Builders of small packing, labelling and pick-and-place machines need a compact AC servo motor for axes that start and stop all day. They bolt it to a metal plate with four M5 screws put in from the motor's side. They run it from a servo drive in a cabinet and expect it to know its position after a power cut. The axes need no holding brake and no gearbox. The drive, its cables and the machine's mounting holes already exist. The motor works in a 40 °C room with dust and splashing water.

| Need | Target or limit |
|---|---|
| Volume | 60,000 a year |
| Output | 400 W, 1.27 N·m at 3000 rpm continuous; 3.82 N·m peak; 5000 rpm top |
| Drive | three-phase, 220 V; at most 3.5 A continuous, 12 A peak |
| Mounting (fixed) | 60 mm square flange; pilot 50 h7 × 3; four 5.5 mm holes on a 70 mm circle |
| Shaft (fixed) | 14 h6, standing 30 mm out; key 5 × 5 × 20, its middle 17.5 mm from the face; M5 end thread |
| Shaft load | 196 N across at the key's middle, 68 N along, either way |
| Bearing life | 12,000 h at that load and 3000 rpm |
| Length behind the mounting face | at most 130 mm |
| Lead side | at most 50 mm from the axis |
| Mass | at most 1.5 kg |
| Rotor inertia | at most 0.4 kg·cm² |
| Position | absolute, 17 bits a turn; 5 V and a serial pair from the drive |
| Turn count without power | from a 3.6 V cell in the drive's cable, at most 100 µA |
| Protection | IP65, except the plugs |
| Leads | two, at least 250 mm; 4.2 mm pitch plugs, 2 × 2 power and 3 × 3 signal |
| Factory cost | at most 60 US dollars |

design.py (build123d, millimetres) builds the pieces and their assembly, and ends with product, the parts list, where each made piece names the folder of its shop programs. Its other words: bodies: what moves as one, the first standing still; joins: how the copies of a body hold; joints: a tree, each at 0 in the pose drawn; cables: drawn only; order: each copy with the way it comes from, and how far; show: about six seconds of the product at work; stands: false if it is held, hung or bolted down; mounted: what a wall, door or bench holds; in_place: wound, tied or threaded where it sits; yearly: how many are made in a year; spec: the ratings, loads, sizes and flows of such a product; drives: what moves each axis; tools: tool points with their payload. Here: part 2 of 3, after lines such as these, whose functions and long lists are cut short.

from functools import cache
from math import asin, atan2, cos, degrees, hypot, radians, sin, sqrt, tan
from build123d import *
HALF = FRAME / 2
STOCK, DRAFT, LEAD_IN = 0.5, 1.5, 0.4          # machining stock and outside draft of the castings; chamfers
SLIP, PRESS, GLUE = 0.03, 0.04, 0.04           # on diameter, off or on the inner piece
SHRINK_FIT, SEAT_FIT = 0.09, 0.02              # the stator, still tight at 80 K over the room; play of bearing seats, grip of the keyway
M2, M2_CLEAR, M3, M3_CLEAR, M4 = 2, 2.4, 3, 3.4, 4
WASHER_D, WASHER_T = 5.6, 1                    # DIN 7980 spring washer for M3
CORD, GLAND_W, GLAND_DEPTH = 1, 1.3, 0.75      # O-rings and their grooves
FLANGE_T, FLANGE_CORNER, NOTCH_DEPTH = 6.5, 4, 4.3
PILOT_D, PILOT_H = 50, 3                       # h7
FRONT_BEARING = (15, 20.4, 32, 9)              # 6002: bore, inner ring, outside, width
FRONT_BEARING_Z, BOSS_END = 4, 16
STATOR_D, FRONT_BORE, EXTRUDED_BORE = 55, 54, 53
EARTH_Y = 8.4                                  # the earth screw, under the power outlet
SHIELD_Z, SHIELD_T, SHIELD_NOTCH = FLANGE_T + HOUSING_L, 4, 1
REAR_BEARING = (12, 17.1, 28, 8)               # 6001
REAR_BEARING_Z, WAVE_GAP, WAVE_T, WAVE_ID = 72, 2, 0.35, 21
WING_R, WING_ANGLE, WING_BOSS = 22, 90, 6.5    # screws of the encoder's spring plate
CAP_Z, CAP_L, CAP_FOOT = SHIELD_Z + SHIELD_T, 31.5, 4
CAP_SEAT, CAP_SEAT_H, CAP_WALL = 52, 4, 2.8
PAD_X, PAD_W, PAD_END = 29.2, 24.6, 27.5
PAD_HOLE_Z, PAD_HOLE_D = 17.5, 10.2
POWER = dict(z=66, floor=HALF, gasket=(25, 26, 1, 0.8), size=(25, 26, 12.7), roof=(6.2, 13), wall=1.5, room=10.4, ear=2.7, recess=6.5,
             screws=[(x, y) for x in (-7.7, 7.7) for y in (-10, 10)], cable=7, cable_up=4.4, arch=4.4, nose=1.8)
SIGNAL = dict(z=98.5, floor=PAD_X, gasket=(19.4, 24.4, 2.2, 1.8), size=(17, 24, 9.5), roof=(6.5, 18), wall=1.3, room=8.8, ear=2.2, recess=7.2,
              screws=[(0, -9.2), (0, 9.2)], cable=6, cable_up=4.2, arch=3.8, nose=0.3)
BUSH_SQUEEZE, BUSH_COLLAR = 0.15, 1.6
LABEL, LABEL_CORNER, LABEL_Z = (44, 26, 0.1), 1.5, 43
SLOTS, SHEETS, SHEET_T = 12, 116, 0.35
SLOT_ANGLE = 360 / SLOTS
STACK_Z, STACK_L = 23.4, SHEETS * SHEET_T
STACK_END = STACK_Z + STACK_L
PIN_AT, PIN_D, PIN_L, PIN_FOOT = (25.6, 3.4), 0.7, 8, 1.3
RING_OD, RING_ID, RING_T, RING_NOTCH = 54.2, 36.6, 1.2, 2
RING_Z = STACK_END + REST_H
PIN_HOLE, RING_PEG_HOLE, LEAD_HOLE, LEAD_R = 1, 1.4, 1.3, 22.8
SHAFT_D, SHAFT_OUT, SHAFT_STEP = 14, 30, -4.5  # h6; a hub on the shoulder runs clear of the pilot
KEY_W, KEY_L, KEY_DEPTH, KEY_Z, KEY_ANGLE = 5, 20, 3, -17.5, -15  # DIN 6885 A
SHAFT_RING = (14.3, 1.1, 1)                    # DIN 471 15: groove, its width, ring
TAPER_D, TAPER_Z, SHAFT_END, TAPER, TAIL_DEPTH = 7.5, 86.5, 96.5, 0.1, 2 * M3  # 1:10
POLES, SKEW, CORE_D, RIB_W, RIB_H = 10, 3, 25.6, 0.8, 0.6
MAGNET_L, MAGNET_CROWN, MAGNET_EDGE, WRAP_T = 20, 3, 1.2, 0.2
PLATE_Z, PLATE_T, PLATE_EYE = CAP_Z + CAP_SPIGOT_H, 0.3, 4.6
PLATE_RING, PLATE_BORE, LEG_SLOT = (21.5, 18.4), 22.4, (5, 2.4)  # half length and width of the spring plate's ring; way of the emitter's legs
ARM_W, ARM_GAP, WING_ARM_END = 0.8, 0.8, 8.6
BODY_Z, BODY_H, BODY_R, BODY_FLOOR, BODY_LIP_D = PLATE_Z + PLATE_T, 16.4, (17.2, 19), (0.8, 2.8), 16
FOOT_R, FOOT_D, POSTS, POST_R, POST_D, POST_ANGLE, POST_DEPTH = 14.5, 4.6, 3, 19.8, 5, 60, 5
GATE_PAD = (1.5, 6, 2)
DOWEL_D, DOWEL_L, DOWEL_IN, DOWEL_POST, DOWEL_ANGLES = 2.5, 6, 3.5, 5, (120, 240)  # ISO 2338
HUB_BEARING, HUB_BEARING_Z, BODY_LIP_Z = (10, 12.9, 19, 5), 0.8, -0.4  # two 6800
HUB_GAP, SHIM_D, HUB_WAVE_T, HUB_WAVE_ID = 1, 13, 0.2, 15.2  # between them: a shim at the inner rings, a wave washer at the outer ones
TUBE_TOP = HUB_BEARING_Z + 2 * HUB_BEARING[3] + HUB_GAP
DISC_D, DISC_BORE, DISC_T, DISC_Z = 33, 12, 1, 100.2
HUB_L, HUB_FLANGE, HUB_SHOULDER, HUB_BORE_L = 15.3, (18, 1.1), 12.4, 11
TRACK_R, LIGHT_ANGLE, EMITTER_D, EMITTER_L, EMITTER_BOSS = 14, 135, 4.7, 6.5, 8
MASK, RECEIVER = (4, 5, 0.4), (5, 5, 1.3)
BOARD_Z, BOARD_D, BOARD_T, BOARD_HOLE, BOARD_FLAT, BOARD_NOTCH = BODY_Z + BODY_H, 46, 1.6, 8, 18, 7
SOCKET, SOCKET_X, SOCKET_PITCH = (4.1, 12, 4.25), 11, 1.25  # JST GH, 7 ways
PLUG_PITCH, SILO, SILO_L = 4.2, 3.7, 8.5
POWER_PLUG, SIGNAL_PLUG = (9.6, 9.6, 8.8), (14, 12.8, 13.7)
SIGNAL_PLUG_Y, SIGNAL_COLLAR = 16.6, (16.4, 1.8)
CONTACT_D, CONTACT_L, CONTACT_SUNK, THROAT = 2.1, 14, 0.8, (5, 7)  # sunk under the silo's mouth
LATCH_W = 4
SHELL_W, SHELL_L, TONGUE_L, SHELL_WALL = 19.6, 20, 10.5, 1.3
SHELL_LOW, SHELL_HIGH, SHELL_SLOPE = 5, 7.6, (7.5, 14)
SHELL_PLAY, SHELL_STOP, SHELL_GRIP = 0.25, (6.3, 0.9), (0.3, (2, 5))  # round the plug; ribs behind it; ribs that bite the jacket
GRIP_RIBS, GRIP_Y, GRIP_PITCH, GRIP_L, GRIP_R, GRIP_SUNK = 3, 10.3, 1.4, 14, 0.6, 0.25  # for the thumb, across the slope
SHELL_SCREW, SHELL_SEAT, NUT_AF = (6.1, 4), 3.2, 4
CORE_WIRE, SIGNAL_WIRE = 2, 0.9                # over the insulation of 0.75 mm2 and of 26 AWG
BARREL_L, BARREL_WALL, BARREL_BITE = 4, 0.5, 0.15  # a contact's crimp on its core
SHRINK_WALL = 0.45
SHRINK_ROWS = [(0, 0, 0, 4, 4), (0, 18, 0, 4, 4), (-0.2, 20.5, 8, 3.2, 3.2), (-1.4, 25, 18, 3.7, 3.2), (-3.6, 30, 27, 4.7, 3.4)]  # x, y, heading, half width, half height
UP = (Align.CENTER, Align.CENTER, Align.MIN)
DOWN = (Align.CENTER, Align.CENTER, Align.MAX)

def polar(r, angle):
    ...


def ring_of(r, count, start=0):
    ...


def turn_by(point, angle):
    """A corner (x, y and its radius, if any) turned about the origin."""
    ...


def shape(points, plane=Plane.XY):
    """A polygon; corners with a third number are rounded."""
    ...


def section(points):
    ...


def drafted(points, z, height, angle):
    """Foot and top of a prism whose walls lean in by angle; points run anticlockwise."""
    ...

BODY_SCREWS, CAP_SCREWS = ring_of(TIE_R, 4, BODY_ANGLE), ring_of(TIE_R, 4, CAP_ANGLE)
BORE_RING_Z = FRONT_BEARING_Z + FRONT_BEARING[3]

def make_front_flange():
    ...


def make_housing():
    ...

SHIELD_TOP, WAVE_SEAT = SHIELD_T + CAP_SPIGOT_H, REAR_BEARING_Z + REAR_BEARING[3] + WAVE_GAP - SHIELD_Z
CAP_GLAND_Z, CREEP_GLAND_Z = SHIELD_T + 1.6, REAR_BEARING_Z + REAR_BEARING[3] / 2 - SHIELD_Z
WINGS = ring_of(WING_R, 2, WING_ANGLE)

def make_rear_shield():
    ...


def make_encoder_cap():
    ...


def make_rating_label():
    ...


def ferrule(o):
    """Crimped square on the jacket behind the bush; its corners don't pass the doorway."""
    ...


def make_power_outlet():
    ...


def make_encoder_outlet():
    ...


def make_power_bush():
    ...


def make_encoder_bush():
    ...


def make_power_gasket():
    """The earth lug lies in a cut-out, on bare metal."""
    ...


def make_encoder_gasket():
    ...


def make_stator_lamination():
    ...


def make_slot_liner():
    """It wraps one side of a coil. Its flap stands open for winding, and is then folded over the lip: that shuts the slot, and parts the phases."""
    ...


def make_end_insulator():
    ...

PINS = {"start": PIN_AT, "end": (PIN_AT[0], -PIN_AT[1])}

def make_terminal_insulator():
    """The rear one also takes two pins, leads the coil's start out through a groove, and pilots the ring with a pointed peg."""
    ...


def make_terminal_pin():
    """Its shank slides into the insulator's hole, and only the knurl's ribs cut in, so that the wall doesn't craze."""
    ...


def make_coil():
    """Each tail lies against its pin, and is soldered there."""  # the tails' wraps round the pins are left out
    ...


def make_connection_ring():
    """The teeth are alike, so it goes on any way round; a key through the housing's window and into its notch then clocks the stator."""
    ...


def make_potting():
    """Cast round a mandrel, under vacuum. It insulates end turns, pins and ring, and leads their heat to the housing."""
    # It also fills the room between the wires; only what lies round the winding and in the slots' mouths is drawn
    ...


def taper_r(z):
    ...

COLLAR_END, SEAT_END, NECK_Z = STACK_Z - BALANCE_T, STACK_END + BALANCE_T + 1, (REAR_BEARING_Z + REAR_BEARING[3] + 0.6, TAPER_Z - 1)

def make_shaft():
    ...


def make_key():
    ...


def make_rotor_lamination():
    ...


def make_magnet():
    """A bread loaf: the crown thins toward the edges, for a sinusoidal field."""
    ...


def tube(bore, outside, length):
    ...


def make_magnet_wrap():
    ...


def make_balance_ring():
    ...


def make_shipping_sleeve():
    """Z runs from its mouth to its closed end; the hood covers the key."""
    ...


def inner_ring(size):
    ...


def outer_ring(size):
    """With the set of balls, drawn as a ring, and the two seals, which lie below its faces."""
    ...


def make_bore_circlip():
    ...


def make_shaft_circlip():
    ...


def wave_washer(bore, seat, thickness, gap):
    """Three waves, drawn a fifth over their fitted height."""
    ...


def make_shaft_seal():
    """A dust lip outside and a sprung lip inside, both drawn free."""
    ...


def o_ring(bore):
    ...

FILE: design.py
def screw(d, length, head, height, socket):
    """ISO 4762 with a hexagon socket of that size, or ISO 7045 with a cross recess."""
    with BuildPart() as part:
        crown = [(head / 2, height * 0.9), (head * 0.45, height)] if socket else [(head / 2, height, height * 0.55)]
        revolve(section([(0, -length), (d * 0.38, -length), (d / 2, d * 0.12 - length), (d / 2, 0), (head / 2, 0), *crown, (0, height)]), Axis.Z)
        with BuildSketch(Plane.XY.offset(height)):
            if socket:
                RegularPolygon(socket / 2, 6, major_radius=False)
            else:
                Rectangle(d, d / 4)
                Rectangle(d / 4, d)
        extrude(amount=-height * 0.55, mode=Mode.SUBTRACT)
    return part.part


def cap_screw(length):
    return screw(M3, length, 5.5, 3, 2.5)


def pan_screw(d, length):
    return screw(d, length, {M2: 4, M3: 5.6}[d], 0.8 * d, 0)


def make_spring_washer():
    with BuildPart() as part:
        add(tube(M3 + 0.1, WASHER_D, WASHER_T))
        Box(WASHER_D, 0.2, 3 * WASHER_T, align=(Align.MIN, Align.CENTER, Align.CENTER), mode=Mode.SUBTRACT)
    return part.part


def make_nut():
    with BuildPart() as part:
        with BuildSketch():
            RegularPolygon(NUT_AF / 2, 6, major_radius=False)
            Circle(M2 / 2, mode=Mode.SUBTRACT)
        extrude(amount=0.8 * M2)
    return part.part


LUG_T, LUG_BARREL = 0.6, (4.2, 8.5, 3)         # from, to, diameter


def make_earth_lug():
    start, end, d = LUG_BARREL
    with BuildPart() as part:
        with BuildSketch():
            Circle(2.75)
            Rectangle(start + 1, d - 0.6, align=(Align.MIN, Align.CENTER))
            Circle(1.6, mode=Mode.SUBTRACT)
        extrude(amount=LUG_T)
        with BuildSketch(Plane.YZ.offset(start)):
            with Locations((0, d / 2 + 0.05)):
                Circle(d / 2)
                Circle(CORE_WIRE / 2 - 0.1, mode=Mode.SUBTRACT)
        extrude(amount=end - start)
    return part.part


# ================================================================ encoder
FEET, POST_PLACES, LIGHT = ring_of(FOOT_R, 2), ring_of(POST_R, POSTS, POST_ANGLE), polar(TRACK_R, LIGHT_ANGLE)
DOWELS, DOWEL_HOLE = [polar(POST_R, angle) for angle in DOWEL_ANGLES], DOWEL_D - SEAT_FIT


def plate_outline():
    eye, arm, (x, y), flat = PLATE_EYE / 2, WING_R - PLATE_EYE / 2, PLATE_RING, WING_ARM_END
    half = [(x, -eye, 5), (x, 8, 3), (flat + 2.2, arm + ARM_W, 1.5), (eye, arm + ARM_W, 0.6), (eye, WING_R + eye, 2), (-eye, WING_R + eye, 2), (-eye, arm, 2), (flat, arm, 0.6), (flat, y, 0.6), (-flat, y, 5)]
    return half + [turn_by(p, 180) for p in half]


def plate_window():
    eye, arm, r = PLATE_EYE / 2, FOOT_R - PLATE_EYE / 2, PLATE_BORE / 2
    tip, side, slot = FOOT_R + eye, eye + ARM_GAP, arm + ARM_W + ARM_GAP
    half = [(r + PLATE_EYE - side, -side, 1), (tip + ARM_GAP, -side, 2.8), (tip + ARM_GAP, side, 2.8), (slot, side, 0.3), (slot, r, 0.38), (arm + ARM_W, r, 0.38), (arm + ARM_W, eye, 1),
            (tip, eye, 2), (tip, -eye, 2), (arm, -eye, 2), (arm, r, 1), (-PLATE_EYE, r, 3)]
    return half + [turn_by(p, 180) for p in half]


def make_spring_plate():
    """A stiff ring hangs on two slender arms from the wings, and carries the body's feet on two more, square to those. The arms bend, so the body
    follows the shaft's run-out and growth; along their length they are stiff, so it doesn't turn: 90 and 180 N/mm sideways, 330 N m a radian."""
    with BuildPart() as part:
        with BuildSketch():
            add(shape(plate_outline()))
            add(shape(plate_window()), mode=Mode.SUBTRACT)
            with Locations(*WINGS, *FEET):
                Circle(M2_CLEAR / 2, mode=Mode.SUBTRACT)
            with Locations(LIGHT):
                SlotOverall(*LEG_SLOT, rotation=LIGHT_ANGLE + 90, mode=Mode.SUBTRACT)
        extrude(amount=PLATE_T)
    return part.part


BODY_SEAT = HUB_BEARING[2] + SLIP              # the outer rings are bonded in, while the wave washer between them takes up the bearings' play
BODY_BORE = [(BODY_SEAT / 2 + LEAD_IN, TUBE_TOP), (BODY_SEAT / 2, TUBE_TOP - LEAD_IN), (BODY_SEAT / 2, HUB_BEARING_Z), (BODY_LIP_D / 2, HUB_BEARING_Z), (BODY_LIP_D / 2, BODY_LIP_Z)]
BODY_CUP = [(7.5, BODY_FLOOR[0]), (7.65, BODY_LIP_Z), (10.5, BODY_LIP_Z), (10.6, BODY_FLOOR[0]), (BODY_R[1] + 0.3, BODY_FLOOR[0]), (BODY_R[1] - 0.05, BODY_H), (BODY_R[0] + 0.25, BODY_H), (BODY_R[0] - 0.35, BODY_FLOOR[1], 0.8), (11.9, BODY_FLOOR[1], 0.8),
            (11.4, TUBE_TOP), (9.25, TUBE_TOP), (8.75, HUB_BEARING_Z + STOCK), (7.6, HUB_BEARING_Z + STOCK)]  # as cast


@cache
def body_casting():
    floor = BODY_FLOOR[0]
    with BuildPart() as part:
        revolve(section(BODY_CUP), Axis.Z)
        with Locations(*[(x, y, floor) for x, y in POST_PLACES]):
            Cone(POST_D / 2 + 0.3, POST_D / 2 - 0.05, BODY_H - floor, align=UP)
        with Locations(*[(x, y, floor) for x, y in DOWELS]):
            Cone(DOWEL_POST / 2 + 0.3, DOWEL_POST / 2 - 0.05, BODY_H - floor, align=UP)
        with Locations(*FEET):
            Cone(FOOT_D / 2, FOOT_D / 2 + 0.1, floor, align=UP)
        with Locations(*[(x, y, floor) for x, y in FEET + [LIGHT]]):
            Cone(EMITTER_BOSS / 2 - 0.2, EMITTER_BOSS / 2 - 0.45, 4.2, align=UP)
        with BuildSketch(Plane.XY.offset(floor)):
            with Locations((BODY_R[1] - 1, 0)):
                Rectangle(*GATE_PAD[:2], align=(Align.MIN, Align.CENTER))
        extrude(amount=GATE_PAD[2], taper=DRAFT)
    return part.part


def make_encoder_body():
    with BuildPart() as part:
        add(body_casting())
        revolve(section([(0, TUBE_TOP), *BODY_BORE, (0, BODY_LIP_Z)]), Axis.Z, mode=Mode.SUBTRACT)
        with Locations(*[(x, y, BODY_H) for x, y in POST_PLACES]):
            Hole(M2 / 2, POST_DEPTH)
        with Locations(*[(x, y, BODY_H) for x, y in DOWELS]):
            Hole(DOWEL_HOLE / 2, DOWEL_IN + 0.5)
        with Locations(*FEET):
            Hole(M2 / 2, TUBE_TOP)
        with Locations(LIGHT):
            Hole(EMITTER_D / 2, TUBE_TOP)
    return part.part


HUB_STOP, DISC_SEAT = BODY_Z + TUBE_TOP - TAPER_Z, DISC_Z - TAPER_Z
HUB_D = HUB_BEARING[0] - SEAT_FIT              # the thin inner rings slide on and are bonded, so that they keep their clearance
HUB_JOURNAL = [(HUB_D / 2 - LEAD_IN, 0), (HUB_D / 2, LEAD_IN), (HUB_D / 2, HUB_STOP), (HUB_SHOULDER / 2, HUB_STOP), (HUB_SHOULDER / 2, DISC_SEAT - HUB_FLANGE[1]),
               (HUB_FLANGE[0] / 2, DISC_SEAT - HUB_FLANGE[1]), (HUB_FLANGE[0] / 2, DISC_SEAT)]
DISC_PILOT = DISC_BORE - 0.1                   # with room to centre the disc's track
HUB_PILOT = [(DISC_PILOT / 2, DISC_SEAT), (DISC_PILOT / 2, HUB_L - LEAD_IN), (DISC_PILOT / 2 - LEAD_IN, HUB_L)]
HUB_BORE = [(TAPER_D / 2 + 0.3, 0), (taper_r(TAPER_Z + 0.3), 0.3), (taper_r(TAPER_Z + HUB_BORE_L), HUB_BORE_L)]


def make_encoder_hub():
    """The M3 screw passes through an M4 thread, by which a larger screw jacks the hub off its taper."""
    with BuildPart() as part:
        revolve(section([*HUB_JOURNAL, *HUB_PILOT, (M4 / 2, HUB_L), (M4 / 2, HUB_BORE_L), *HUB_BORE[::-1]]), Axis.Z)
    return part.part


def make_code_disc():
    return tube(DISC_BORE, DISC_D, DISC_T)


EMITTER_LEGS, EMITTER_LEG_L = [(0, -1.27), (0, 1.27)], 2.6


def make_emitter():
    """TO-46 can with a collimating lens; its rim lies under z = 0."""
    with BuildPart() as part:
        revolve(section([(0, -0.3), (EMITTER_D / 2 + 0.35, -0.3), (EMITTER_D / 2 + 0.35, 0), ((EMITTER_D - GLUE) / 2, 0), ((EMITTER_D - GLUE) / 2, EMITTER_L, 1.8), (0, EMITTER_L)]), Axis.Z)
        with Locations(*EMITTER_LEGS):
            Cylinder(0.22, EMITTER_LEG_L, align=DOWN)
    return part.part


def make_dowel():
    with BuildPart() as part:
        Cylinder(DOWEL_D / 2, DOWEL_L, align=UP)
        chamfer(part.edges().filter_by(GeomType.CIRCLE), DOWEL_D / 10)
    return part.part


def block(size):
    with BuildPart() as part:
        Box(*size, align=UP)
    return part.part


RISER_R, RISER_ANGLE = BOARD_D / 2 - 2, 156     # where the emitter's wires climb to the board, outside the spring plate
EMITTER_PADS = [turn_by((RISER_R, y), RISER_ANGLE) for _, y in EMITTER_LEGS]
EMITTER_PAD_HOLE, POST_HOLE, BOARD_DOWEL_HOLE = 0.8, 2.2, 2.55


def make_encoder_board():
    with BuildPart() as part:
        with BuildSketch():
            Circle(BOARD_D / 2)
            with Locations((BOARD_FLAT, 0)):
                Rectangle(BOARD_D, BOARD_D, align=(Align.MIN, Align.CENTER), mode=Mode.SUBTRACT)
            with Locations(*WINGS):
                Circle(BOARD_NOTCH / 2, mode=Mode.SUBTRACT)
            Circle(BOARD_HOLE / 2, mode=Mode.SUBTRACT)
            with Locations(*POST_PLACES):
                Circle(POST_HOLE / 2, mode=Mode.SUBTRACT)
            with Locations(*DOWELS):
                Circle(BOARD_DOWEL_HOLE / 2, mode=Mode.SUBTRACT)
            with Locations(*EMITTER_PADS):
                Circle(EMITTER_PAD_HOLE / 2, mode=Mode.SUBTRACT)
        extrude(amount=BOARD_T)
    return part.part


BOARD_PLUG, BOARD_PLUG_UP = (5.7, 9.8, 2.6), 0.7


def make_board_socket():
    with BuildPart() as part:
        Box(*SOCKET, align=UP)
        with Locations((1 - SOCKET[0] / 2, 0, BOARD_PLUG_UP)):
            Box(*BOARD_PLUG, align=(Align.MIN, Align.CENTER, Align.MIN), mode=Mode.SUBTRACT)
    return part.part


SIGNAL_LANES = [(k - 3) * SOCKET_PITCH for k in range(7)]


def make_board_plug():
    with BuildPart() as part:
        Box(*BOARD_PLUG, align=(Align.MIN, Align.CENTER, Align.MIN))
        with Locations(*[Plane.YZ.offset(BOARD_PLUG[0]) * Pos(y, BOARD_PLUG[2] / 2) for y in SIGNAL_LANES]):
            Hole(0.5, 2)
    return part.part


# ================================================================ plugs: Y runs from the lead to the mating end
def ways(count):
    return [((i - (count - 1) / 2) * PLUG_PITCH, (j - (count - 1) / 2) * PLUG_PITCH) for j in range(count) for i in range(count)]


def contact_in(size):
    """How far a contact's tail lies inside a plug's back."""
    return size[2] + SILO_L - CONTACT_SUNK - CONTACT_L


def latch(size, thumb):
    """A lever on the -X side: its hook catches the mate's ramp, and its tail, which ends at y = thumb, is pressed to let go."""
    side, front = -size[0] / 2, size[2]
    points = [(0.5, -3.8), (-1.4, -3.8), (-2.1, thumb - front), (-3.4, thumb - front), (-2.6, -3.8), (-2.4, 2.7), (-1.4, 4.2), (-0.4, 4.2), (-0.4, 2.5), (-1.5, 2.5), (-1.5, -1.8), (0.5, -1.8)]
    return shape([(side + x, front + y) for x, y in points])


def plug(size, count, extra):
    """A block with a silo for each contact; each cavity has a throat behind which the contact's lances catch."""
    width, height, length = size
    start, end = (contact_in(size) + t for t in THROAT)
    with BuildPart() as cavity:
        revolve(shape([(0, 0), (1.6, 0), (1.6, start), (CONTACT_D / 2 + 0.05, start), (CONTACT_D / 2 + 0.05, end), (1.45, end), (1.45, length + SILO_L), (0, length + SILO_L)]), Axis.Y)
    with BuildPart() as part:
        with BuildSketch(Plane.XZ):
            RectangleRounded(width, height, 0.5)
        extrude(amount=-length)
        with BuildSketch(Plane.XZ.offset(-length)) as silos:
            with Locations(*ways(count)):
                Rectangle(SILO, SILO)
            chamfer(silos.vertices().group_by(Axis.Y)[0], 0.6)
        extrude(amount=-SILO_L)
        add(extra)
        with Locations(*[(x, 0, z) for x, z in ways(count)]):
            add(cavity.part, mode=Mode.SUBTRACT)
    return part.part


def make_power_plug():
    with BuildPart() as extra:
        extrude(latch(POWER_PLUG, -2), LATCH_W / 2, both=True)
        with BuildSketch(Plane.XZ):
            RectangleRounded(POWER_PLUG[0] + 0.4, POWER_PLUG[1] + 0.4, 0.5)
        extrude(amount=-1.5)
    return plug(POWER_PLUG, 2, extra.part)


def make_encoder_plug():
    """Its latch lies between the backshell's tongues, and ends before its shoulder."""
    with BuildPart() as extra:
        extrude(latch(SIGNAL_PLUG, SHELL_L - SIGNAL_PLUG_Y + 0.6), LATCH_W / 2, both=True)
        Box(SIGNAL_COLLAR[0], SIGNAL_COLLAR[1], SIGNAL_PLUG[1] - 1.2, align=(Align.CENTER, Align.MIN, Align.CENTER))
    return plug(SIGNAL_PLUG, 3, extra.part)


def socket_contact(wire):
    """Its barrel is crimped onto a core of that diameter."""
    r, bore = CONTACT_D / 2, wire / 2 - BARREL_BITE
    with BuildPart() as part:
        revolve(shape([(bore, 0), (bore + BARREL_WALL, 0), (r + 0.3, BARREL_L), (r + 0.3, THROAT[0]), (r, THROAT[0]), (r, THROAT[1]), (r + 0.35, THROAT[1]), (r, THROAT[1] + 2.5), (r, CONTACT_L),
                       (r - 0.25, CONTACT_L), (r - 0.25, BARREL_L)]), Axis.Y)
    return part.part


def make_contact():
    return socket_contact(CORE_WIRE)


def make_signal_contact():
    return socket_contact(SIGNAL_WIRE)


def shell_side(inset):
    """The backshell half as seen from its side."""
    end = SHELL_L + TONGUE_L + 1
    return shape([(-1, -1), (end, -1), (end, SHELL_HIGH - inset), (SHELL_SLOPE[1] + inset / 5, SHELL_HIGH - inset, 1), (SHELL_SLOPE[0] + inset / 5, SHELL_LOW - inset, 1), (-1, SHELL_LOW - inset)], Plane.YZ)


def shell_room():
    """The plug's collar is caught between the front wall and two ribs."""
    under, half, mouth = SHELL_HIGH - (SIGNAL_PLUG[1] + SHELL_PLAY) / 2, SHELL_W / 2 - SHELL_WALL, SIGNAL_PLUG[0] / 2 + SHELL_PLAY
    (tip, thickness), stop = SHELL_STOP, SIGNAL_PLUG_Y - SHELL_PLAY
    side = [(half, SHELL_SLOPE[0], 0.8), (half, stop - thickness), (tip, stop - thickness), (tip, stop), (half, stop), (half, SHELL_L - SHELL_WALL), (mouth, SHELL_L - SHELL_WALL),
            (mouth, SHELL_L + TONGUE_L + 2)]
    r, (bite, places) = SIGNAL["cable"] / 2, SHELL_GRIP
    with BuildPart() as room:
        loft(drafted(side + [(-p[0], *p[1:]) for p in side[::-1]], 0, SHELL_HIGH, 1), ruled=True)
        extrude(shell_side(under), SHELL_W, both=True, mode=Mode.INTERSECT)
        teeth = [p for y in places for p in ((r, y - 0.6), (r - bite, y - 0.2), (r - bite, y + 0.2), (r, y + 0.6))]
        revolve(shape([(0, -1), (r, -1), *teeth, (r, SHELL_SLOPE[0] + 1), (0, SHELL_SLOPE[0] + 1)]), Axis.Y)
    return room.part


def make_backshell_half():
    """Two alike close round the plug's collar and the cable; each takes one screw head and one nut."""
    x, y = SHELL_SCREW
    half, tongue = SHELL_W / 2, SIGNAL_PLUG[0] / 2
    side = [(half, 0, 1), (half, SHELL_L, 0.8), (tongue, SHELL_L), (tongue, SHELL_L + TONGUE_L, 0.6)]
    with BuildPart() as part:
        loft(drafted(side + [(-p[0], *p[1:]) for p in side[::-1]], 0, SHELL_HIGH + 1, 1), ruled=True)
        extrude(shell_side(0), SHELL_W, both=True, mode=Mode.INTERSECT)
        rise = (SHELL_HIGH - SHELL_LOW) / (SHELL_SLOPE[1] - SHELL_SLOPE[0])
        with BuildSketch(Plane.YZ):
            with Locations(*[(at, SHELL_LOW + (at - SHELL_SLOPE[0]) * rise - GRIP_SUNK) for at in (GRIP_Y + (k - (GRIP_RIBS - 1) / 2) * GRIP_PITCH for k in range(GRIP_RIBS))]):
                Circle(GRIP_R)
        extrude(amount=GRIP_L / 2, both=True)
        add(shell_room(), mode=Mode.SUBTRACT)
        with Locations((x, y), (-x, y)):
            Hole(M2_CLEAR / 2, SHELL_HIGH)
        with BuildSketch(Plane.XY.offset(SHELL_LOW + 0.5)):
            with Locations((x, y)):
                RegularPolygon(NUT_AF / 2 + 0.15, 6, major_radius=False, rotation=30)
            with Locations((-x, y)):
                Circle(M2 + 0.25)
        extrude(amount=SHELL_SEAT - SHELL_LOW - 0.5, taper=1, mode=Mode.SUBTRACT)
    return part.part


def make_shrink_sleeve():
    def ribs(inset):
        for x, y, heading, wide, high in SHRINK_ROWS:
            with BuildSketch(Plane((x, y, 0), x_dir=(*polar(1, heading), 0), z_dir=(*polar(1, heading + 90), 0))) as rib:
                Ellipse(wide - inset, high - inset)
            yield rib.sketch

    with BuildPart() as part:
        loft(list(ribs(0)), ruled=True)
        loft(list(ribs(SHRINK_WALL)), ruled=True, mode=Mode.SUBTRACT)
    return part.part


# ================================================================ places
MOTOR = Pos(0, 0, HALF) * Rot(-90, 0, 0)
ROTOR = MOTOR * Rot(0, 0, KEY_ANGLE)
STATOR = MOTOR * Rot(0, 0, -SLOT_ANGLE / 2)    # a slot faces the window
TEETH = [STATOR * Rot(0, 0, k * SLOT_ANGLE) for k in range(SLOTS)]
FLIP = Rot(180, 0, 0)
POWER_PLUG_AT = Pos(66.8, 153.2, 7.3) * Rot(0, 0, 44) * Rot(-5, 0, 0) * Rot(0, 15, 0)
SIGNAL_PLUG_AT = Pos(117.6, 134.6, 11.1) * Rot(0, 0, 27.5) * Rot(6, 0, 0) * Rot(0, -55, 0)
SHRINK_AT = Pos(91.6, 120.7, 4.1) * Rot(0, 0, 25) * Rot(2, 0, 0)


def along(z, angle=0, base=MOTOR):
    return base * Pos(0, 0, z) * Rot(0, 0, angle)


def on_flat(o, up=0):
    """The frame of an outlet's seat on the motor."""
    return MOTOR * Plane((o["floor"] + up, 0, o["z"]), x_dir=(0, 0, 1), z_dir=(1, 0, 0)).location


def on_gasket(o):
    return on_flat(o, o["gasket"][3])


def gasket_place(o):
    return on_flat(o, (o["gasket"][3] - o["gasket"][2]) / 2)


def bush_place(o):
    return on_gasket(o) * Pos(o["wall"] - o["size"][0] / 2, 0, 0)


# Where the spring washers lie, with Z toward the screws' heads.
FRONT_SEATS = [MOTOR * Pos(x, y, NOTCH_DEPTH) * FLIP for x, y in BODY_SCREWS]
SHIELD_SEATS = [MOTOR * Pos(x, y, CAP_Z - SHIELD_NOTCH) for x, y in BODY_SCREWS]
CAP_SEATS = [MOTOR * Pos(x, y, CAP_Z + CAP_FOOT) for x, y in CAP_SCREWS]
POWER_SEATS, SIGNAL_SEATS = ([on_gasket(o) * Pos(x, y, o["ear"]) for x, y in o["screws"]] for o in (POWER, SIGNAL))
ON_WASHER = Pos(0, 0, WASHER_T)
LUG_AT = on_flat(POWER) * Pos(0, -EARTH_Y, 0) * Rot(0, 0, 90)
LOCK_SEATS = [LUG_AT * Pos(0, 0, LUG_T), along(TAPER_Z + HUB_L)]  # earth screw, hub screw
EMITTER_AT = MOTOR * Pos(*LIGHT, BODY_Z + BODY_FLOOR[0]) * Rot(0, 0, LIGHT_ANGLE)
SOCKET_AT = MOTOR * Pos(SOCKET_X, 0, BOARD_Z + BOARD_T)
BOARD_PLUG_AT = SOCKET_AT * Pos(1 - SOCKET[0] / 2, 0, BOARD_PLUG_UP)
SHELL_HALVES = [SIGNAL_PLUG_AT, SIGNAL_PLUG_AT * Rot(0, 180, 0)]
POWER_CONTACTS = [POWER_PLUG_AT * Pos(x, contact_in(POWER_PLUG), z) for x, z in ways(2)]
SIGNAL_CONTACTS = [SIGNAL_PLUG_AT * Pos(x, SIGNAL_PLUG_Y + contact_in(SIGNAL_PLUG), z) for k, (x, z) in enumerate(ways(3)) if k not in (2, 5)]
MAGNET_ROWS = [(STACK_Z, 0), (STACK_END - MAGNET_L, SKEW)]

if __name__ == "__main__":
    stator_sheet, rotor_sheet, liner, coil = make_stator_lamination(), make_rotor_lamination(), make_slot_liner(), make_coil()
    end_insulator, terminal_insulator, pin, dowel = make_end_insulator(), make_terminal_insulator(), make_terminal_pin(), make_dowel()
    magnet, balance_ring, washer, contact, shell, nut = make_magnet(), make_balance_ring(), make_spring_washer(), make_contact(), make_backshell_half(), make_nut()
    m3x8, m3x10, m3x16, pan_m2x5, pan_m2x8 = cap_screw(8), cap_screw(10), cap_screw(16), pan_screw(M2, 5), pan_screw(M2, 8)
    hub_inner, hub_outer, signal_contact = inner_ring(HUB_BEARING), outer_ring(HUB_BEARING), make_signal_contact()
    hub_bearings = [BODY_Z + HUB_BEARING_Z + k * (HUB_BEARING[3] + HUB_GAP) for k in range(2)]
    assembly = Compound(children=[
        along(FLANGE_T) * make_housing(),  # Housing-1
        MOTOR * make_front_flange(),  # Front flange-1
        along(SHIELD_Z) * make_rear_shield(),  # Rear shield-1
        along(CAP_Z) * make_encoder_cap(),  # Encoder cap-1
        MOTOR * Pos(-HALF, 0, LABEL_Z) * Rot(0, -90, 0) * make_rating_label(),  # Rating label-1
        along(FLANGE_T + GLAND_DEPTH / 2) * o_ring(FRONT_BORE),  # Flange O-ring-1
        along(SHIELD_Z - GLAND_DEPTH / 2) * o_ring(STATOR_D),  # Shield O-ring-1
        along(SHIELD_Z + CAP_GLAND_Z) * o_ring(CAP_SEAT - 2 * GLAND_DEPTH),  # Cap O-ring-1
        along(SHIELD_Z + CREEP_GLAND_Z) * o_ring(REAR_BEARING[2] + 2 * (GLAND_DEPTH - CORD)),  # Bearing O-ring-1
        along(-PILOT_H) * make_shaft_seal(),  # Shaft seal-1
        *[seat * washer for seat in FRONT_SEATS + SHIELD_SEATS + CAP_SEATS + POWER_SEATS + SIGNAL_SEATS + LOCK_SEATS],  # Spring washer
        *[seat * ON_WASHER * m3x10 for seat in FRONT_SEATS + SHIELD_SEATS],  # Body screw
        *[seat * ON_WASHER * m3x16 for seat in CAP_SEATS],  # Cap screw
        *[seat * ON_WASHER * m3x8 for seat in POWER_SEATS],  # Power outlet screw
        *[seat * ON_WASHER * m3x10 for seat in SIGNAL_SEATS],  # Encoder outlet screw
        gasket_place(POWER) * make_power_gasket(),  # Power gasket-1
        bush_place(POWER) * make_power_bush(),  # Power bush-1
        bush_place(POWER) * Pos(BUSH_COLLAR, 0, POWER["cable_up"]) * ferrule(POWER),  # Power ferrule-1
        on_gasket(POWER) * make_power_outlet(),  # Power outlet-1
        gasket_place(SIGNAL) * make_encoder_gasket(),  # Encoder gasket-1
        bush_place(SIGNAL) * make_encoder_bush(),  # Encoder bush-1
        bush_place(SIGNAL) * Pos(BUSH_COLLAR, 0, SIGNAL["cable_up"]) * ferrule(SIGNAL),  # Encoder ferrule-1
        on_gasket(SIGNAL) * make_encoder_outlet(),  # Encoder outlet-1
        *[along(STACK_Z + k * SHEET_T, base=tooth) * stator_sheet for tooth in TEETH for k in range(SHEETS)],  # Stator lamination
        *[along(STACK_Z + STACK_L / 2, base=tooth) * side * liner for tooth in TEETH for side in (Pos(), FLIP)],  # Slot liner
        *[along(STACK_Z, base=tooth) * FLIP * end_insulator for tooth in TEETH],  # End insulator
        *[along(STACK_END, base=tooth) * terminal_insulator for tooth in TEETH],  # Terminal insulator

        *[tooth * Pos(x, y, STACK_END + PIN_FOOT) * pin for tooth in TEETH for x, y in PINS.values()],  # Terminal pin
        *[along(STACK_Z + STACK_L / 2, base=tooth) * coil for tooth in TEETH],  # Coil
        along(RING_Z, base=STATOR) * make_connection_ring(),  # Connection ring-1
        MOTOR * make_potting(),  # Potting-1
        LUG_AT * make_earth_lug(),  # Earth lug-1
        LOCK_SEATS[0] * ON_WASHER * pan_screw(M3, 5),  # Earth screw-1
        ROTOR * make_shaft(),  # Shaft-1
        ROTOR * Pos(SHAFT_D / 2 - KEY_DEPTH, 0, KEY_Z) * Rot(0, 90, 0) * make_key(),  # Key-1
        along(SHAFT_STEP, base=ROTOR) * FLIP * make_shipping_sleeve(),  # Shipping sleeve-1
        *[along(z, base=ROTOR) * balance_ring for z in (COLLAR_END, STACK_END)],  # Balance ring
        *[along(STACK_Z + k * SHEET_T, SKEW * (k >= SHEETS / 2), ROTOR) * rotor_sheet for k in range(SHEETS)],  # Rotor lamination
        *[along(z, skew + k * 360 / POLES, ROTOR) * magnet for z, skew in MAGNET_ROWS for k in range(POLES)],  # Magnet
        along(STACK_Z) * make_magnet_wrap(),  # Magnet wrap-1
        along(FRONT_BEARING_Z) * inner_ring(FRONT_BEARING),  # Front bearing inner ring-1
        along(FRONT_BEARING_Z) * outer_ring(FRONT_BEARING),  # Front bearing outer ring-1
        along(BORE_RING_Z) * make_bore_circlip(),  # Bore circlip-1
        along(FRONT_BEARING_Z - SHAFT_RING[2]) * make_shaft_circlip(),  # Shaft circlip-1
        along(REAR_BEARING_Z) * inner_ring(REAR_BEARING),  # Rear bearing inner ring-1
        along(REAR_BEARING_Z) * outer_ring(REAR_BEARING),  # Rear bearing outer ring-1
        along(SHIELD_Z + WAVE_SEAT - WAVE_GAP / 2) * wave_washer(WAVE_ID, REAR_BEARING[2], WAVE_T, WAVE_GAP),  # Wave washer-1
        along(PLATE_Z) * make_spring_plate(),  # Spring plate-1
        *[MOTOR * Pos(x, y, BODY_Z) * pan_m2x5 for x, y in WINGS],  # Wing screw
        along(BODY_Z) * make_encoder_body(),  # Encoder body-1
        *[MOTOR * Pos(x, y, PLATE_Z) * FLIP * pan_m2x5 for x, y in FEET],  # Plate screw
        *[along(z) * hub_inner for z in hub_bearings],  # Encoder bearing inner ring
        *[along(z) * hub_outer for z in hub_bearings],  # Encoder bearing outer ring
        along(hub_bearings[1] - HUB_GAP) * tube(HUB_BEARING[0], SHIM_D, HUB_GAP),  # Encoder shim-1
        along(hub_bearings[1] - HUB_GAP / 2) * wave_washer(HUB_WAVE_ID, HUB_BEARING[2], HUB_WAVE_T, HUB_GAP),  # Encoder wave washer-1
        along(TAPER_Z) * make_encoder_hub(),  # Encoder hub-1
        LOCK_SEATS[1] * ON_WASHER * m3x10,  # Hub screw-1
        along(DISC_Z) * make_code_disc(),  # Code disc-1
        EMITTER_AT * make_emitter(),  # Emitter-1
        MOTOR * Pos(*LIGHT, BOARD_Z - RECEIVER[2]) * Rot(0, 0, LIGHT_ANGLE) * block(RECEIVER),  # Receiver-1
        MOTOR * Pos(*LIGHT, BOARD_Z - RECEIVER[2] - MASK[2]) * Rot(0, 0, LIGHT_ANGLE) * block(MASK),  # Mask-1
        *[MOTOR * Pos(x, y, BOARD_Z - DOWEL_IN) * dowel for x, y in DOWELS],  # Board dowel
        along(BOARD_Z) * make_encoder_board(),  # Encoder board-1
        *[MOTOR * Pos(x, y, BOARD_Z + BOARD_T) * pan_m2x5 for x, y in POST_PLACES],  # Board screw
        SOCKET_AT * make_board_socket(),  # Board socket-1
        BOARD_PLUG_AT * make_board_plug(),  # Board plug-1
        POWER_PLUG_AT * make_power_plug(),  # Power plug-1
        *[place * contact for place in POWER_CONTACTS],  # Contact
        *[place * signal_contact for place in SIGNAL_CONTACTS],  # Signal contact
        SHRINK_AT * make_shrink_sleeve(),  # Shrink sleeve-1
        SIGNAL_PLUG_AT * Pos(0, SIGNAL_PLUG_Y, 0) * make_encoder_plug(),  # Encoder plug-1
        *[place * shell for place in SHELL_HALVES],  # Backshell half
        *[place * Pos(-SHELL_SCREW[0], SHELL_SCREW[1], SHELL_SEAT) * pan_m2x8 for place in SHELL_HALVES],  # Backshell screw
        *[place * Pos(*SHELL_SCREW, SHELL_SEAT) * Rot(0, 0, 30) * nut for place in SHELL_HALVES],  # Backshell nut
    ])


# ================================================================ leads
def spot(place, x, y, z):
    return tuple((place * Pos(x, y, z)).position)


def heading(place, x, y, z):
    return tuple(Vector(spot(place, x, y, z)) - place.position)


def stations(place, *points):
    """Points of a cable in a piece's frame, each with its direction."""
    return [(spot(place, *point), heading(place, *way)) for point, way in points]


def cable(d, colour, *points):
    """A point without a direction takes the one from its neighbours."""
    at = [Vector(p[0]) if len(p) == 2 else Vector(p) for p in points]
    way = lambda k: Vector(points[k][1]) if len(points[k]) == 2 else (at[k + 1] - at[k]).normalized() + (at[k] - at[k - 1]).normalized()
    return {"d": d, "finish": colour + " plastic", "through": [["stator", [round(v, 2) for v in at[k]], [round(v, 3) for v in way(k).normalized()]] for k in range(len(points))]}


POWER_X, SIGNAL_X = (o["floor"] + o["gasket"][3] + o["cable_up"] for o in (POWER, SIGNAL))
POWER_FRONT, SIGNAL_FRONT = (o["z"] - o["size"][0] / 2 for o in (POWER, SIGNAL))
POWER_JACKET, SIGNAL_JACKET = POWER_FRONT + 6, SIGNAL_FRONT + 5.6  # where the jackets end
CORE_Z = RING_Z + RING_T + CORE_WIRE / 2
FORWARD, BACK, INWARD = (0, 0, -1), (0, 0, 1), (-1, 0, 0)
EARTH_COLOUR = "yellow green"

power_lead = cable(POWER["cable"], "black", *stations(MOTOR, ((POWER_X, 0, POWER_JACKET), FORWARD), ((POWER_X, 0, POWER_FRONT - POWER["nose"] - 1), FORWARD)),
                   (36.2, 38.4, 27.8), (38.5, 21.4, 21), (41.1, 3.2, 13), (43.3, -15.9, 7), (47, -32, 4.2), (57, -39.3, 3.6), (68.5, -33.5, 3.6), (80.2, -19.4, 3.6), (89.8, -4.8, 3.6),
                   (99.1, 17.8, 3.6), (103.3, 41.3, 3.6), (104.2, 61.4, 3.6), (102.7, 81.6, 3.6), (99.1, 100.1, 3.7), *stations(SHRINK_AT, ((0, 0, 0), (0, 1, 0)), ((0, 17, 0), (0, 1, 0))))
encoder_lead = cable(SIGNAL["cable"], "#23262b", *stations(MOTOR, ((SIGNAL_X, 0, SIGNAL_JACKET), FORWARD), ((SIGNAL_X, 0, SIGNAL_FRONT - SIGNAL["nose"]), FORWARD)),
                     (39, 84.6, 27.5), (49.2, 77.8, 20.5), (56.3, 69.1, 15), (59.9, 59.3, 11), (61.7, 44.8, 8), (62.8, 28.3, 7), (64.6, 13.5, 7.5), (68.5, 0.5, 9.2), (76.3, -10.6, 10.3), (89.6, -16, 9.5),
                     (105.4, -13, 5), (118.5, -0.9, 3.1), (128.1, 17.5, 3.1), (134.1, 39.4, 3.1), (136.1, 64.7, 3.1), (134.4, 89.8, 4), (129.3, 112.5, 7),
                     *stations(SIGNAL_PLUG_AT, ((0, -1, 0), (0, 1, 0)), ((0, SHELL_SLOPE[0] + 1, 0), (0, 1, 0))))


def motor_core(colour, in_jacket, lane, *rest):
    """From the jacket's end, through the housing's window and between two pins, to its hole in the ring."""
    x, y = in_jacket
    return cable(CORE_WIRE, colour, *stations(MOTOR, ((POWER_X + x, y, POWER_JACKET), BACK), ((POWER_X + 1.1, lane, CORE_Z - 6), BACK), ((HALF + 0.3, lane, CORE_Z), INWARD), *rest))


def round_pins(way):
    return [((25.6, way * CORE_WIRE, CORE_Z), INWARD), ((*polar(LEAD_R - 0.6, way * 15), CORE_Z), (*polar(1, way * 100), 0)), ((*polar(LEAD_R, way * SLOT_ANGLE), CORE_Z), (*polar(1, way * 115), 0))]


motor_cores = [
    motor_core("red", (1.1, 1.1), 0, ((LEAD_R, 0, CORE_Z), INWARD)),
    motor_core("white", (-1.1, 1.1), CORE_WIRE, *round_pins(1)),
    motor_core("black", (1.1, -1.1), -CORE_WIRE, *round_pins(-1)),
    # The earth core stays in the outlet; its loop makes it the last to go taut.
    cable(CORE_WIRE, EARTH_COLOUR, *stations(MOTOR, ((POWER_X - 1.1, -1.1, POWER_JACKET), BACK)),
          *stations(LUG_AT, ((LUG_BARREL[1] + 3.5, 0, 7.6), (1, 0, 0)), ((LUG_BARREL[1] + 6.5, 0, 4.6), FORWARD), ((LUG_BARREL[1] + 3.5, 0, LUG_BARREL[2] / 2 + 0.4), INWARD),
                    ((LUG_BARREL[1], 0, LUG_BARREL[2] / 2 + 0.05), INWARD))),
]
plug_cores = [cable(CORE_WIRE, colour, *stations(SHRINK_AT, ((x * 0.5, 17, z * 0.5), (0, 1, 0)), ((SHRINK_ROWS[-1][0] + x * 0.8, SHRINK_ROWS[-1][1] + x * 0.4, z * 0.5), (*polar(1, 90 + SHRINK_ROWS[-1][2]), 0))),
                    *stations(place, ((0, -contact_in(POWER_PLUG), 0), (0, 1, 0)), ((0, 0, 0), (0, 1, 0))))
              for colour, (x, z), place in zip(("white", "black", EARTH_COLOUR, "red"), ways(2), POWER_CONTACTS)]

SIGNAL_COLOURS = ("red", "black", "blue", "purple", "brown", "orange", "grey")  # 5 V, 0 V, data +, data -, cell +, cell -, screen
IN_JACKET = [(0.9, -1.6), (-0.9, -1.6), (1.8, 0), (0, 0), (-1.8, 0), (-0.9, 1.6), (0.9, 1.6)]
LOOP_R, LOOP_Z = 19.5, BOARD_Z + 6.1            # a turn of slack over the board lets the cap off far enough to unplug


def board_core(k):
    (x, y), lane = IN_JACKET[k], SIGNAL_LANES[k]
    out, up = lane * 0.35, (k % 3 - 1) * 0.85
    loop = [((*polar(LOOP_R + out, angle), LOOP_Z + up), (*polar(1, angle + 90), 0)) for angle in range(60, 301, 60)]
    return cable(SIGNAL_WIRE, SIGNAL_COLOURS[k],
                 *stations(MOTOR, ((SIGNAL_X + x, y, SIGNAL_JACKET), BACK), ((PAD_X - 2, -out, CAP_Z + PAD_HOLE_Z + up), INWARD), ((*polar(22.2 + out, 17), BOARD_Z + up), (-0.4, 1, 0.9)), *loop),
                 *stations(BOARD_PLUG_AT, ((BOARD_PLUG[0] + 5.5 + out, lane - 4.5, BOARD_PLUG[2] / 2 + 0.4), (0, 1, -0.1)), ((BOARD_PLUG[0], lane, BOARD_PLUG[2] / 2), INWARD)))


board_cores = [board_core(k) for k in range(len(SIGNAL_LANES))]
shell_cores = [cable(SIGNAL_WIRE, colour, *stations(SIGNAL_PLUG_AT, ((x * 0.4, SHELL_SLOPE[0] + 1, z * 0.4), (0, 1, 0))), *stations(place, ((0, -contact_in(SIGNAL_PLUG), 0), (0, 1, 0)), ((0, 0, 0), (0, 1, 0))))
               for colour, (x, z), place in zip(SIGNAL_COLOURS, [w for k, w in enumerate(ways(3)) if k not in (2, 5)], SIGNAL_CONTACTS)]
UNDER_PLATE = BODY_Z + BODY_FLOOR[0] - EMITTER_LEG_L + 0.3
emitter_wires = [cable(0.6, colour, *stations(EMITTER_AT, ((0, y, 0.3 - EMITTER_LEG_L), (1, 1, 0))),
                       *stations(along(0, RISER_ANGLE), ((RISER_R - 2, y, UNDER_PLATE), (1, 0, 0)), ((RISER_R, y, UNDER_PLATE + 2), BACK), ((RISER_R, y, BOARD_Z), BACK)))
                 for colour, (_, y) in zip(("black", "red"), EMITTER_LEGS)]


# ================================================================ product
def copies(name, count, first=1):
    return [f"{name}-{k}" for k in range(first, first + count)]


def made(folder, material, finish, **more):
    return {"folder": folder, "material": material, "finish": finish, **more}


def bought(name, finish, material, grams, **more):
    return {"bought": name, "finish": finish, "material": material, "grams": grams, **more}


def put(names, way, travel):
    return {"put": [names] if isinstance(names, str) else names, "from": [round(v, 4) for v in way], "travel": travel}


def screw_in(screws, first_washer, way):
    return [put(copies("Spring washer", len(screws), first_washer), way, 40), put(screws, way, 50)]


def fit_outlet(lead, screws, first_washer):
    return [*[put(f"{lead} {piece}-1", SIDE, 20) for piece in ("bush", "ferrule", "outlet")], *screw_in(copies(f"{lead} outlet screw", screws), first_washer, SIDE)]


def of_tooth(k, name, count=1):
    return copies(name, count, k * count + 1)


def wind_tooth(k):
    """One loose tooth is stacked, insulated and wound; then it slides into its neighbour's groove."""
    sides = [heading(TEETH[k], 0, way, 0) for way in (1, -1)]
    steps = [*[put(sheet, REAR, 2) for sheet in of_tooth(k, "Stator lamination", SHEETS)], put(of_tooth(k, "End insulator"), FRONT, 4), put(of_tooth(k, "Terminal insulator"), REAR, 4),
             put(of_tooth(k, "Terminal pin", 2), REAR, 6), *[put(liner, side, 8) for liner, side in zip(of_tooth(k, "Slot liner", 2), sides)], {"put": of_tooth(k, "Coil"), "in_place": "wound"}]
    return [{"group": f"tooth {k + 1}", "steps": steps}, put(f"@tooth {k + 1}", REAR, 60)]


def press_core(name, sheets, z):
    """Half of the rotor's laminations are stacked on a mandrel and bonded; a tube then presses that core over the shaft's tail."""
    return [{"group": name, "steps": [put(sheet, REAR, 2) for sheet in sheets]}, put("@" + name, REAR, over_tail(z))]


def over_tail(z):
    return round(SHAFT_END - z + 1)


def tooth_joins(k):
    sheets, (coil,), (front,), (rear,) = of_tooth(k, "Stator lamination", SHEETS), of_tooth(k, "Coil"), of_tooth(k, "End insulator"), of_tooth(k, "Terminal insulator")
    return [*[[a, b, "glue"] for a, b in zip(sheets, sheets[1:])], *[[sheet, "Housing-1", "glue"] for sheet in sheets],
            [front, sheets[0], "glue"], [rear, sheets[-1], "glue"], [rear, "Connection ring-1", "glue"], *[[liner, coil, "glue"] for liner in of_tooth(k, "Slot liner", 2)],
            *[join for pin in of_tooth(k, "Terminal pin", 2) for join in ([pin, rear, "press"], [coil, pin, "solder"], [pin, "Connection ring-1", "solder"])]]


REAR, FRONT, SIDE = (0, 1, 0), (0, -1, 0), (1, 0, 0)
PAINT = "#22262d paint"
ROTOR_SHEETS, MAGNETS, CONTACTS = copies("Rotor lamination", SHEETS), copies("Magnet", 2 * POLES), copies("Contact", len(POWER_CONTACTS)) + copies("Signal contact", len(SIGNAL_CONTACTS))
FRONT_CORE, REAR_CORE = ROTOR_SHEETS[:SHEETS // 2], ROTOR_SHEETS[SHEETS // 2:]
HUB_INNERS, HUB_OUTERS = copies("Encoder bearing inner ring", 2), copies("Encoder bearing outer ring", 2)
BLACK_SCREW = {"finish": "blackened steel"}
LOCKED = [("Power outlet screw", 4, "Housing-1"), ("Encoder outlet screw", 2, "Encoder cap-1"), ("Wing screw", 2, "Rear shield-1"), ("Plate screw", 2, "Encoder body-1"), ("Board screw", POSTS, "Encoder body-1")]

product = {
    "name": "AC servo motor, 60 mm frame, 400 W",
    "yearly": 60000,
    "pieces": {
        "Housing": made("housing", "aluminium 6063-T6", PAINT),
        "Front flange": made("front_flange", "aluminium A380", PAINT),
        "Rear shield": made("rear_shield", "aluminium A380", PAINT),
        "Encoder cap": made("encoder_cap", "aluminium A380", PAINT),
        "Power outlet": made("power_outlet", "zinc", PAINT),
        "Encoder outlet": made("encoder_outlet", "zinc", PAINT),
        "Power gasket": made("power_gasket", "rubber NBR", "black rubber"),
        "Encoder gasket": made("encoder_gasket", "rubber NBR", "black rubber"),
        "Power bush": made("power_bush", "rubber NBR", "black rubber"),
        "Encoder bush": made("encoder_bush", "rubber NBR", "black rubber"),
        "Rating label": made("rating_label", "PET", "#c4c7cb plastic"),
        "Stator lamination": made("stator_lamination", "electrical steel M270-35A", "steel"),  # fully annealed strip, insulated on both faces and bonded with varnish
        "Slot liner": made("slot_liner", "PET", "#f1ecdc plastic"),  # class B film; it is made and drawn with its flap shut
        "End insulator": made("end_insulator", "PBT-GF30 V0", "#e6e0cf plastic"),
        "Terminal insulator": made("terminal_insulator", "PBT-GF30 V0", "#e6e0cf plastic"),
        "Coil": made("coil", "copper", "copper", flexible=True),
        "Connection ring": made("connection_ring", "FR4", "green plastic"),
        "Shaft": made("shaft", "steel C45", "steel"),
        "Shipping sleeve": made("shipping_sleeve", "LDPE", "#e2e3ee plastic"),
        "Rotor lamination": made("rotor_lamination", "electrical steel M270-35A", "steel"),  # the stator's strip
        "Balance ring": made("balance_ring", "brass C260", "brass"),
        "Spring plate": made("spring_plate", "stainless spring steel 301", "stainless steel"),
        "Encoder body": made("encoder_body", "aluminium A380", "aluminium"),
        "Encoder hub": made("encoder_hub", "stainless steel 303", "stainless steel"),
        "Encoder board": made("encoder_board", "FR4", "green plastic"),
        "Backshell half": made("backshell_half", "PA6-GF30", "#2b2e33 plastic"),
        "Magnet": bought("arc magnet NdFeB N48SH 20 x 7.9 x 3, nickel plated", "nickel", "NdFeB", 2.8),
        "Magnet wrap": bought("glass fibre roving in epoxy resin, wound band", "#d8c98a plastic", "glass fibre", 1.5),  # wound wet and cured; drawn as a plain tube
        "Potting": bought("epoxy potting resin, mineral filled, class F, 0.8 W/m K", "#1b1b1d plastic", "epoxy", 35),
        "Terminal pin": bought("terminal pin 0.7 x 8, tinned, pointed, with a knurled foot", "tin", "phosphor bronze", 0.03),
        "Key": bought("parallel key DIN 6885 A 5 x 5 x 20", "steel", "steel C45", 3.7),
        "Front bearing inner ring": {"bought": "BEARING 6002"},
        "Front bearing outer ring": {"bought": "BEARING 6002"},
        "Rear bearing inner ring": {"bought": "BEARING 6001"},
        "Rear bearing outer ring": {"bought": "BEARING 6001"},
        "Encoder bearing inner ring": {"bought": "BEARING 6800"},
        "Encoder bearing outer ring": {"bought": "BEARING 6800"},
        "Bore circlip": bought("internal circlip DIN 472 32 x 1.2", "blackened steel", "spring steel", 2.5, flexible=True),
        "Shaft circlip": bought("external circlip DIN 471 15 x 1", "blackened steel", "spring steel", 0.7, flexible=True),
        "Wave washer": bought("bearing preload wave washer for a 28 bore, 21 inside, 0.35 thick, 2.9 free, 80 N at 2", "blackened steel", "spring steel", 0.7, flexible=True),
        "Encoder wave washer": bought("bearing preload wave washer for a 19 bore, 0.2 thick, 1.5 free, 12 N at 1", "blackened steel", "spring steel", 0.15, flexible=True),
        "Encoder shim": bought("ground shim ring 10 x 13 x 1", "steel", "steel", 0.4),
        "Board dowel": {"bought": "ISO2338 2.5x6"},
        "Shaft seal": bought("radial shaft seal 15 x 25 x 5 NBR, with dust lip", "black rubber", "rubber NBR", 2.5),
        "Flange O-ring": {"bought": "ORING 54x1", "material": "rubber NBR"},
        "Shield O-ring": {"bought": "ORING 55x1", "material": "rubber NBR"},
        "Cap O-ring": {"bought": "ORING 50.5x1", "material": "rubber NBR"},
        "Bearing O-ring": {"bought": "ORING 27.5x1", "material": "rubber FKM"},
        "Spring washer": bought("spring washer DIN 7980 M3", "blackened steel", "spring steel", 0.1),
        "Body screw": {"bought": "ISO4762 M3x10", **BLACK_SCREW},
        "Cap screw": {"bought": "ISO4762 M3x16", **BLACK_SCREW},
        "Power outlet screw": {"bought": "ISO4762 M3x8", **BLACK_SCREW},
        "Encoder outlet screw": {"bought": "ISO4762 M3x10", **BLACK_SCREW},
        "Hub screw": {"bought": "ISO4762 M3x10", **BLACK_SCREW},
        "Wing screw": {"bought": "ISO7045 M2x5"},
        "Earth screw": {"bought": "ISO7045 M3x5"},
        "Plate screw": {"bought": "ISO7045 M2x5"},
        "Board screw": {"bought": "ISO7045 M2x5"},
        "Backshell screw": {"bought": "ISO7045 M2x8", **BLACK_SCREW},
        "Backshell nut": {"bought": "ISO4032 M2", **BLACK_SCREW},
        "Power ferrule": bought("crimp ferrule for 7 mm cable, square crimp", "nickel", "copper", 0.6),
        "Encoder ferrule": bought("crimp ferrule for 6 mm cable, square crimp", "nickel", "copper", 0.5),
        "Earth lug": bought("crimp ring terminal M3, 0.75 mm2", "tin", "copper", 0.3),
        "Code disc": bought("glass code disc 33 x 12 x 1, absolute, 17 bits", "clear", "glass", 1.9),
        "Mask": bought("glass reticle 4 x 5 x 0.4 for the code disc", "clear", "glass", 0.02),
        "Emitter": bought("infrared LED 850 nm 20 mA, TO-46 with collimating lens", "nickel", "steel", 0.4),
        "Receiver": bought("optical encoder photodiode array IC, 17 bits, SPI, 2.7 to 3.6 V, 125 C, QFN-16 5 x 5", "black plastic", "epoxy", 0.1),
        "Board socket": bought("JST GH 7-way board socket SM07B-GHS-TB", "#efe9d8 plastic", "PA6", 0.2),
        "Board plug": bought("JST GH 7-way plug GHR-07V-S with contacts", "#efe9d8 plastic", "PA6", 0.2),
        "Power plug": bought("4-way latching plug housing, 4.2 mm pitch, 600 V 13 A", "#1d2024 plastic", "PA6", 1.1),
        "Encoder plug": bought("9-way latching plug housing, 4.2 mm pitch", "#3a3d48 plastic", "PA6", 2.6),
        "Contact": bought("crimp socket contact with locking lances, for 4.2 mm plugs, 13 A", "tin", "phosphor bronze", 0.2),
        "Signal contact": bought("crimp socket contact with locking lances, for 4.2 mm plugs, 22 to 28 AWG", "tin", "phosphor bronze", 0.2),
        "Shrink sleeve": bought("heat-shrink sleeve 9.5 mm, polyolefin", "#262a33 plastic", "polyolefin", 0.3),
    },
    "bodies": {
        "stator": ["Housing-1"],
        "rotor": ["Shaft-1", "Key-1", "Shipping sleeve-1", *copies("Balance ring", 2), *ROTOR_SHEETS, *MAGNETS, "Magnet wrap-1", "Front bearing inner ring-1", "Rear bearing inner ring-1",
                  "Shaft circlip-1", *HUB_INNERS, "Encoder shim-1", "Encoder hub-1", "Hub screw-1", "Spring washer-20", "Code disc-1"],
    },
    "joins": [
        # The housing is shrunk on with adhesive, and closes the teeth's joints. The resin sets coils, liners, insulators, ring and core as one block; only some of its bonds are listed
        *[join for k in range(SLOTS) for join in tooth_joins(k)], ["Potting-1", "Housing-1", "glue"],
        *[[a, b, "glue"] for stack in (FRONT_CORE, REAR_CORE) for a, b in zip(stack, stack[1:])],
        *[[piece, "Shaft-1", "press"] for piece in (*ROTOR_SHEETS, *copies("Balance ring", 2), "Key-1", "Shipping sleeve-1", "Front bearing inner ring-1", "Rear bearing inner ring-1")],
        # Epoxy beds each magnet on the 58 laminations under it, between their ribs; only its bonds to balance ring and wrap are listed
        *[[magnet, f"Balance ring-{1 + k // POLES}", "glue"] for k, magnet in enumerate(MAGNETS)],
        *[["Magnet wrap-1", magnet, "glue"] for magnet in MAGNETS],
        ["Shaft seal-1", "Front flange-1", "press"], *[[dowel, "Encoder body-1", "press"] for dowel in copies("Board dowel", 2)],
        # Retaining compound, good to 175 C.
        ["Front bearing outer ring-1", "Front flange-1", "glue"], *[[ring, "Encoder hub-1", "glue"] for ring in HUB_INNERS], *[[ring, "Encoder body-1", "glue"] for ring in HUB_OUTERS],
        ["Code disc-1", "Encoder hub-1", "glue"], ["Emitter-1", "Encoder body-1", "glue"], ["Mask-1", "Receiver-1", "glue"],
        ["Receiver-1", "Encoder board-1", "solder"], ["Board socket-1", "Encoder board-1", "solder"],
        ["Board plug-1", "Board socket-1", "press"],  # its latch clicks in, and isn't drawn
        # Thread locker: it locks the small screws, and seals the outlets' tapped holes, which run through.
        *[[screw, piece, "glue"] for name, count, piece in LOCKED for screw in copies(name, count)],
        ["Rating label-1", "Housing-1", "glue"],
        *[[contact, "Power plug-1" if k < len(POWER_CONTACTS) else "Encoder plug-1", "snap"] for k, contact in enumerate(CONTACTS)],
    ],
    "joints": [{"name": "shaft", "type": "hinge", "on": "stator", "moves": "rotor", "at": [0, 0, HALF], "axis": list(FRONT)}],
    # 200 turns a phase: 0.46 N m/A cold and 0.43 hot, 1.35 ohms, 16.2 mV/rpm a phase. Hot, it takes 3.0 A rated and 10 A peak. 3000 rpm rated, 5000 rpm top.
    # All twelve coils act on all twenty magnets; one of each is named
    "drives": [{"joint": "shaft", "by": ["Coil-1", "Magnet-1"], "rated": 1.27, "peak": 3.82, "speed": 5000 * 6, "brake": False}],
    "tools": [{"on": "Shaft-1", "at": [0, KEY_Z, HALF], "payload_kg": 20}],  # the shaft's rated side load of 196 N, as a mass
    # Motor rail: three-phase 220 V from the servo drive, 3.0 A rated, 10 A peak: power plug, 4 x 0.75 mm2 lead (105 C grade), connection ring, coils in star
    #   (U red, V white, W black). The green-yellow core earths the housing at its own screw, under the outlet.
    # Encoder rail: 5 V, 0.1 A from the drive: encoder plug, screened lead (105 C grade), board socket; it feeds the line driver and, through a diode, the 3.0 V regulator
    #   of controller, receiver and emitter. The position leaves on the RS-485 pair.
    # Back-up rail: 3.6 V from the cell in the drive's cable, on the same lead, takes over through a Schottky diode when the 5 V fails; the controller then
    #   switches emitter and receiver on only in flashes, 65 uA in the mean, to go on counting turns. It reports a low cell. The diode keeps the cell from being charged.
    # There is no brake or fan. Stop button, contactor, breaker and overload trip belong to the drive.
    "cables": [power_lead, encoder_lead, *motor_cores, *plug_cores, *board_cores, *shell_cores, *emitter_wires],
    "order": [
        *[step for k in range(SLOTS) for step in wind_tooth(k)],
        put("Connection ring-1", REAR, 4),  # soldered to the pins while a collet holds the teeth shut
        put("Housing-1", FRONT, 64),  # warmed, and dropped over the wound stator
        # The phase cores are led through the gasket and soldered to the ring while the rear is open; the earth core stays outside, on its own screw.
        put("Power gasket-1", SIDE, 20), put("Earth lug-1", SIDE, 20), *screw_in(["Earth screw-1"], 19, SIDE), *fit_outlet("Power", 4, 13),
        {"put": ["Potting-1"], "in_place": "poured"},  # after the surge test
        {"group": "rotor unit", "steps": [
            put("Shaft-1", REAR, 0),  # it stands in a hollow anvil, on the front face of its collar
            put("Balance ring-1", REAR, over_tail(COLLAR_END)), *press_core("front core", FRONT_CORE, STACK_Z),
            *press_core("rear core", REAR_CORE, STACK_Z + STACK_L / 2),  # the press tool takes it by its ribs, and sets the stagger
            put("Balance ring-2", REAR, over_tail(STACK_END)),
            *[put(magnet, heading(ROTOR, *polar(1, MAGNET_ROWS[k // POLES][1] + k * 360 / POLES), 0), 10) for k, magnet in enumerate(MAGNETS)],
            {"put": ["Magnet wrap-1"], "in_place": "wound"},
            put(["Rear bearing inner ring-1", "Rear bearing outer ring-1"], REAR, 30)]},
        {"group": "drive end", "steps": [
            put("Front flange-1", REAR, 0), put(["Front bearing inner ring-1", "Front bearing outer ring-1"], REAR, 20), put("Bore circlip-1", REAR, 10), put("Flange O-ring-1", REAR, 15),
            put("@rotor unit", REAR, 55), put("Shaft circlip-1", FRONT, 40)]},
        put("@drive end", FRONT, 100),
        *screw_in(copies("Body screw", 4), 1, FRONT),
        {"group": "rear end", "steps": [
            put("Rear shield-1", REAR, 0), put("Shield O-ring-1", FRONT, 12), put("Cap O-ring-1", REAR, 10), put("Wave washer-1", FRONT, 15), put("Bearing O-ring-1", FRONT, 10)]},
        put("@rear end", REAR, 30),
        *screw_in(copies("Body screw", 4, 5), 5, REAR),
        # Under a microscope, the mask is set to the board's dowel holes, and the disc is nudged until its track runs true within 2 um; ultraviolet light then cures their glue.
        {"group": "read head", "steps": [put("Encoder board-1", REAR, 0), put("Receiver-1", FRONT, 10), put("Mask-1", FRONT, 10), put("Board socket-1", REAR, 10)]},
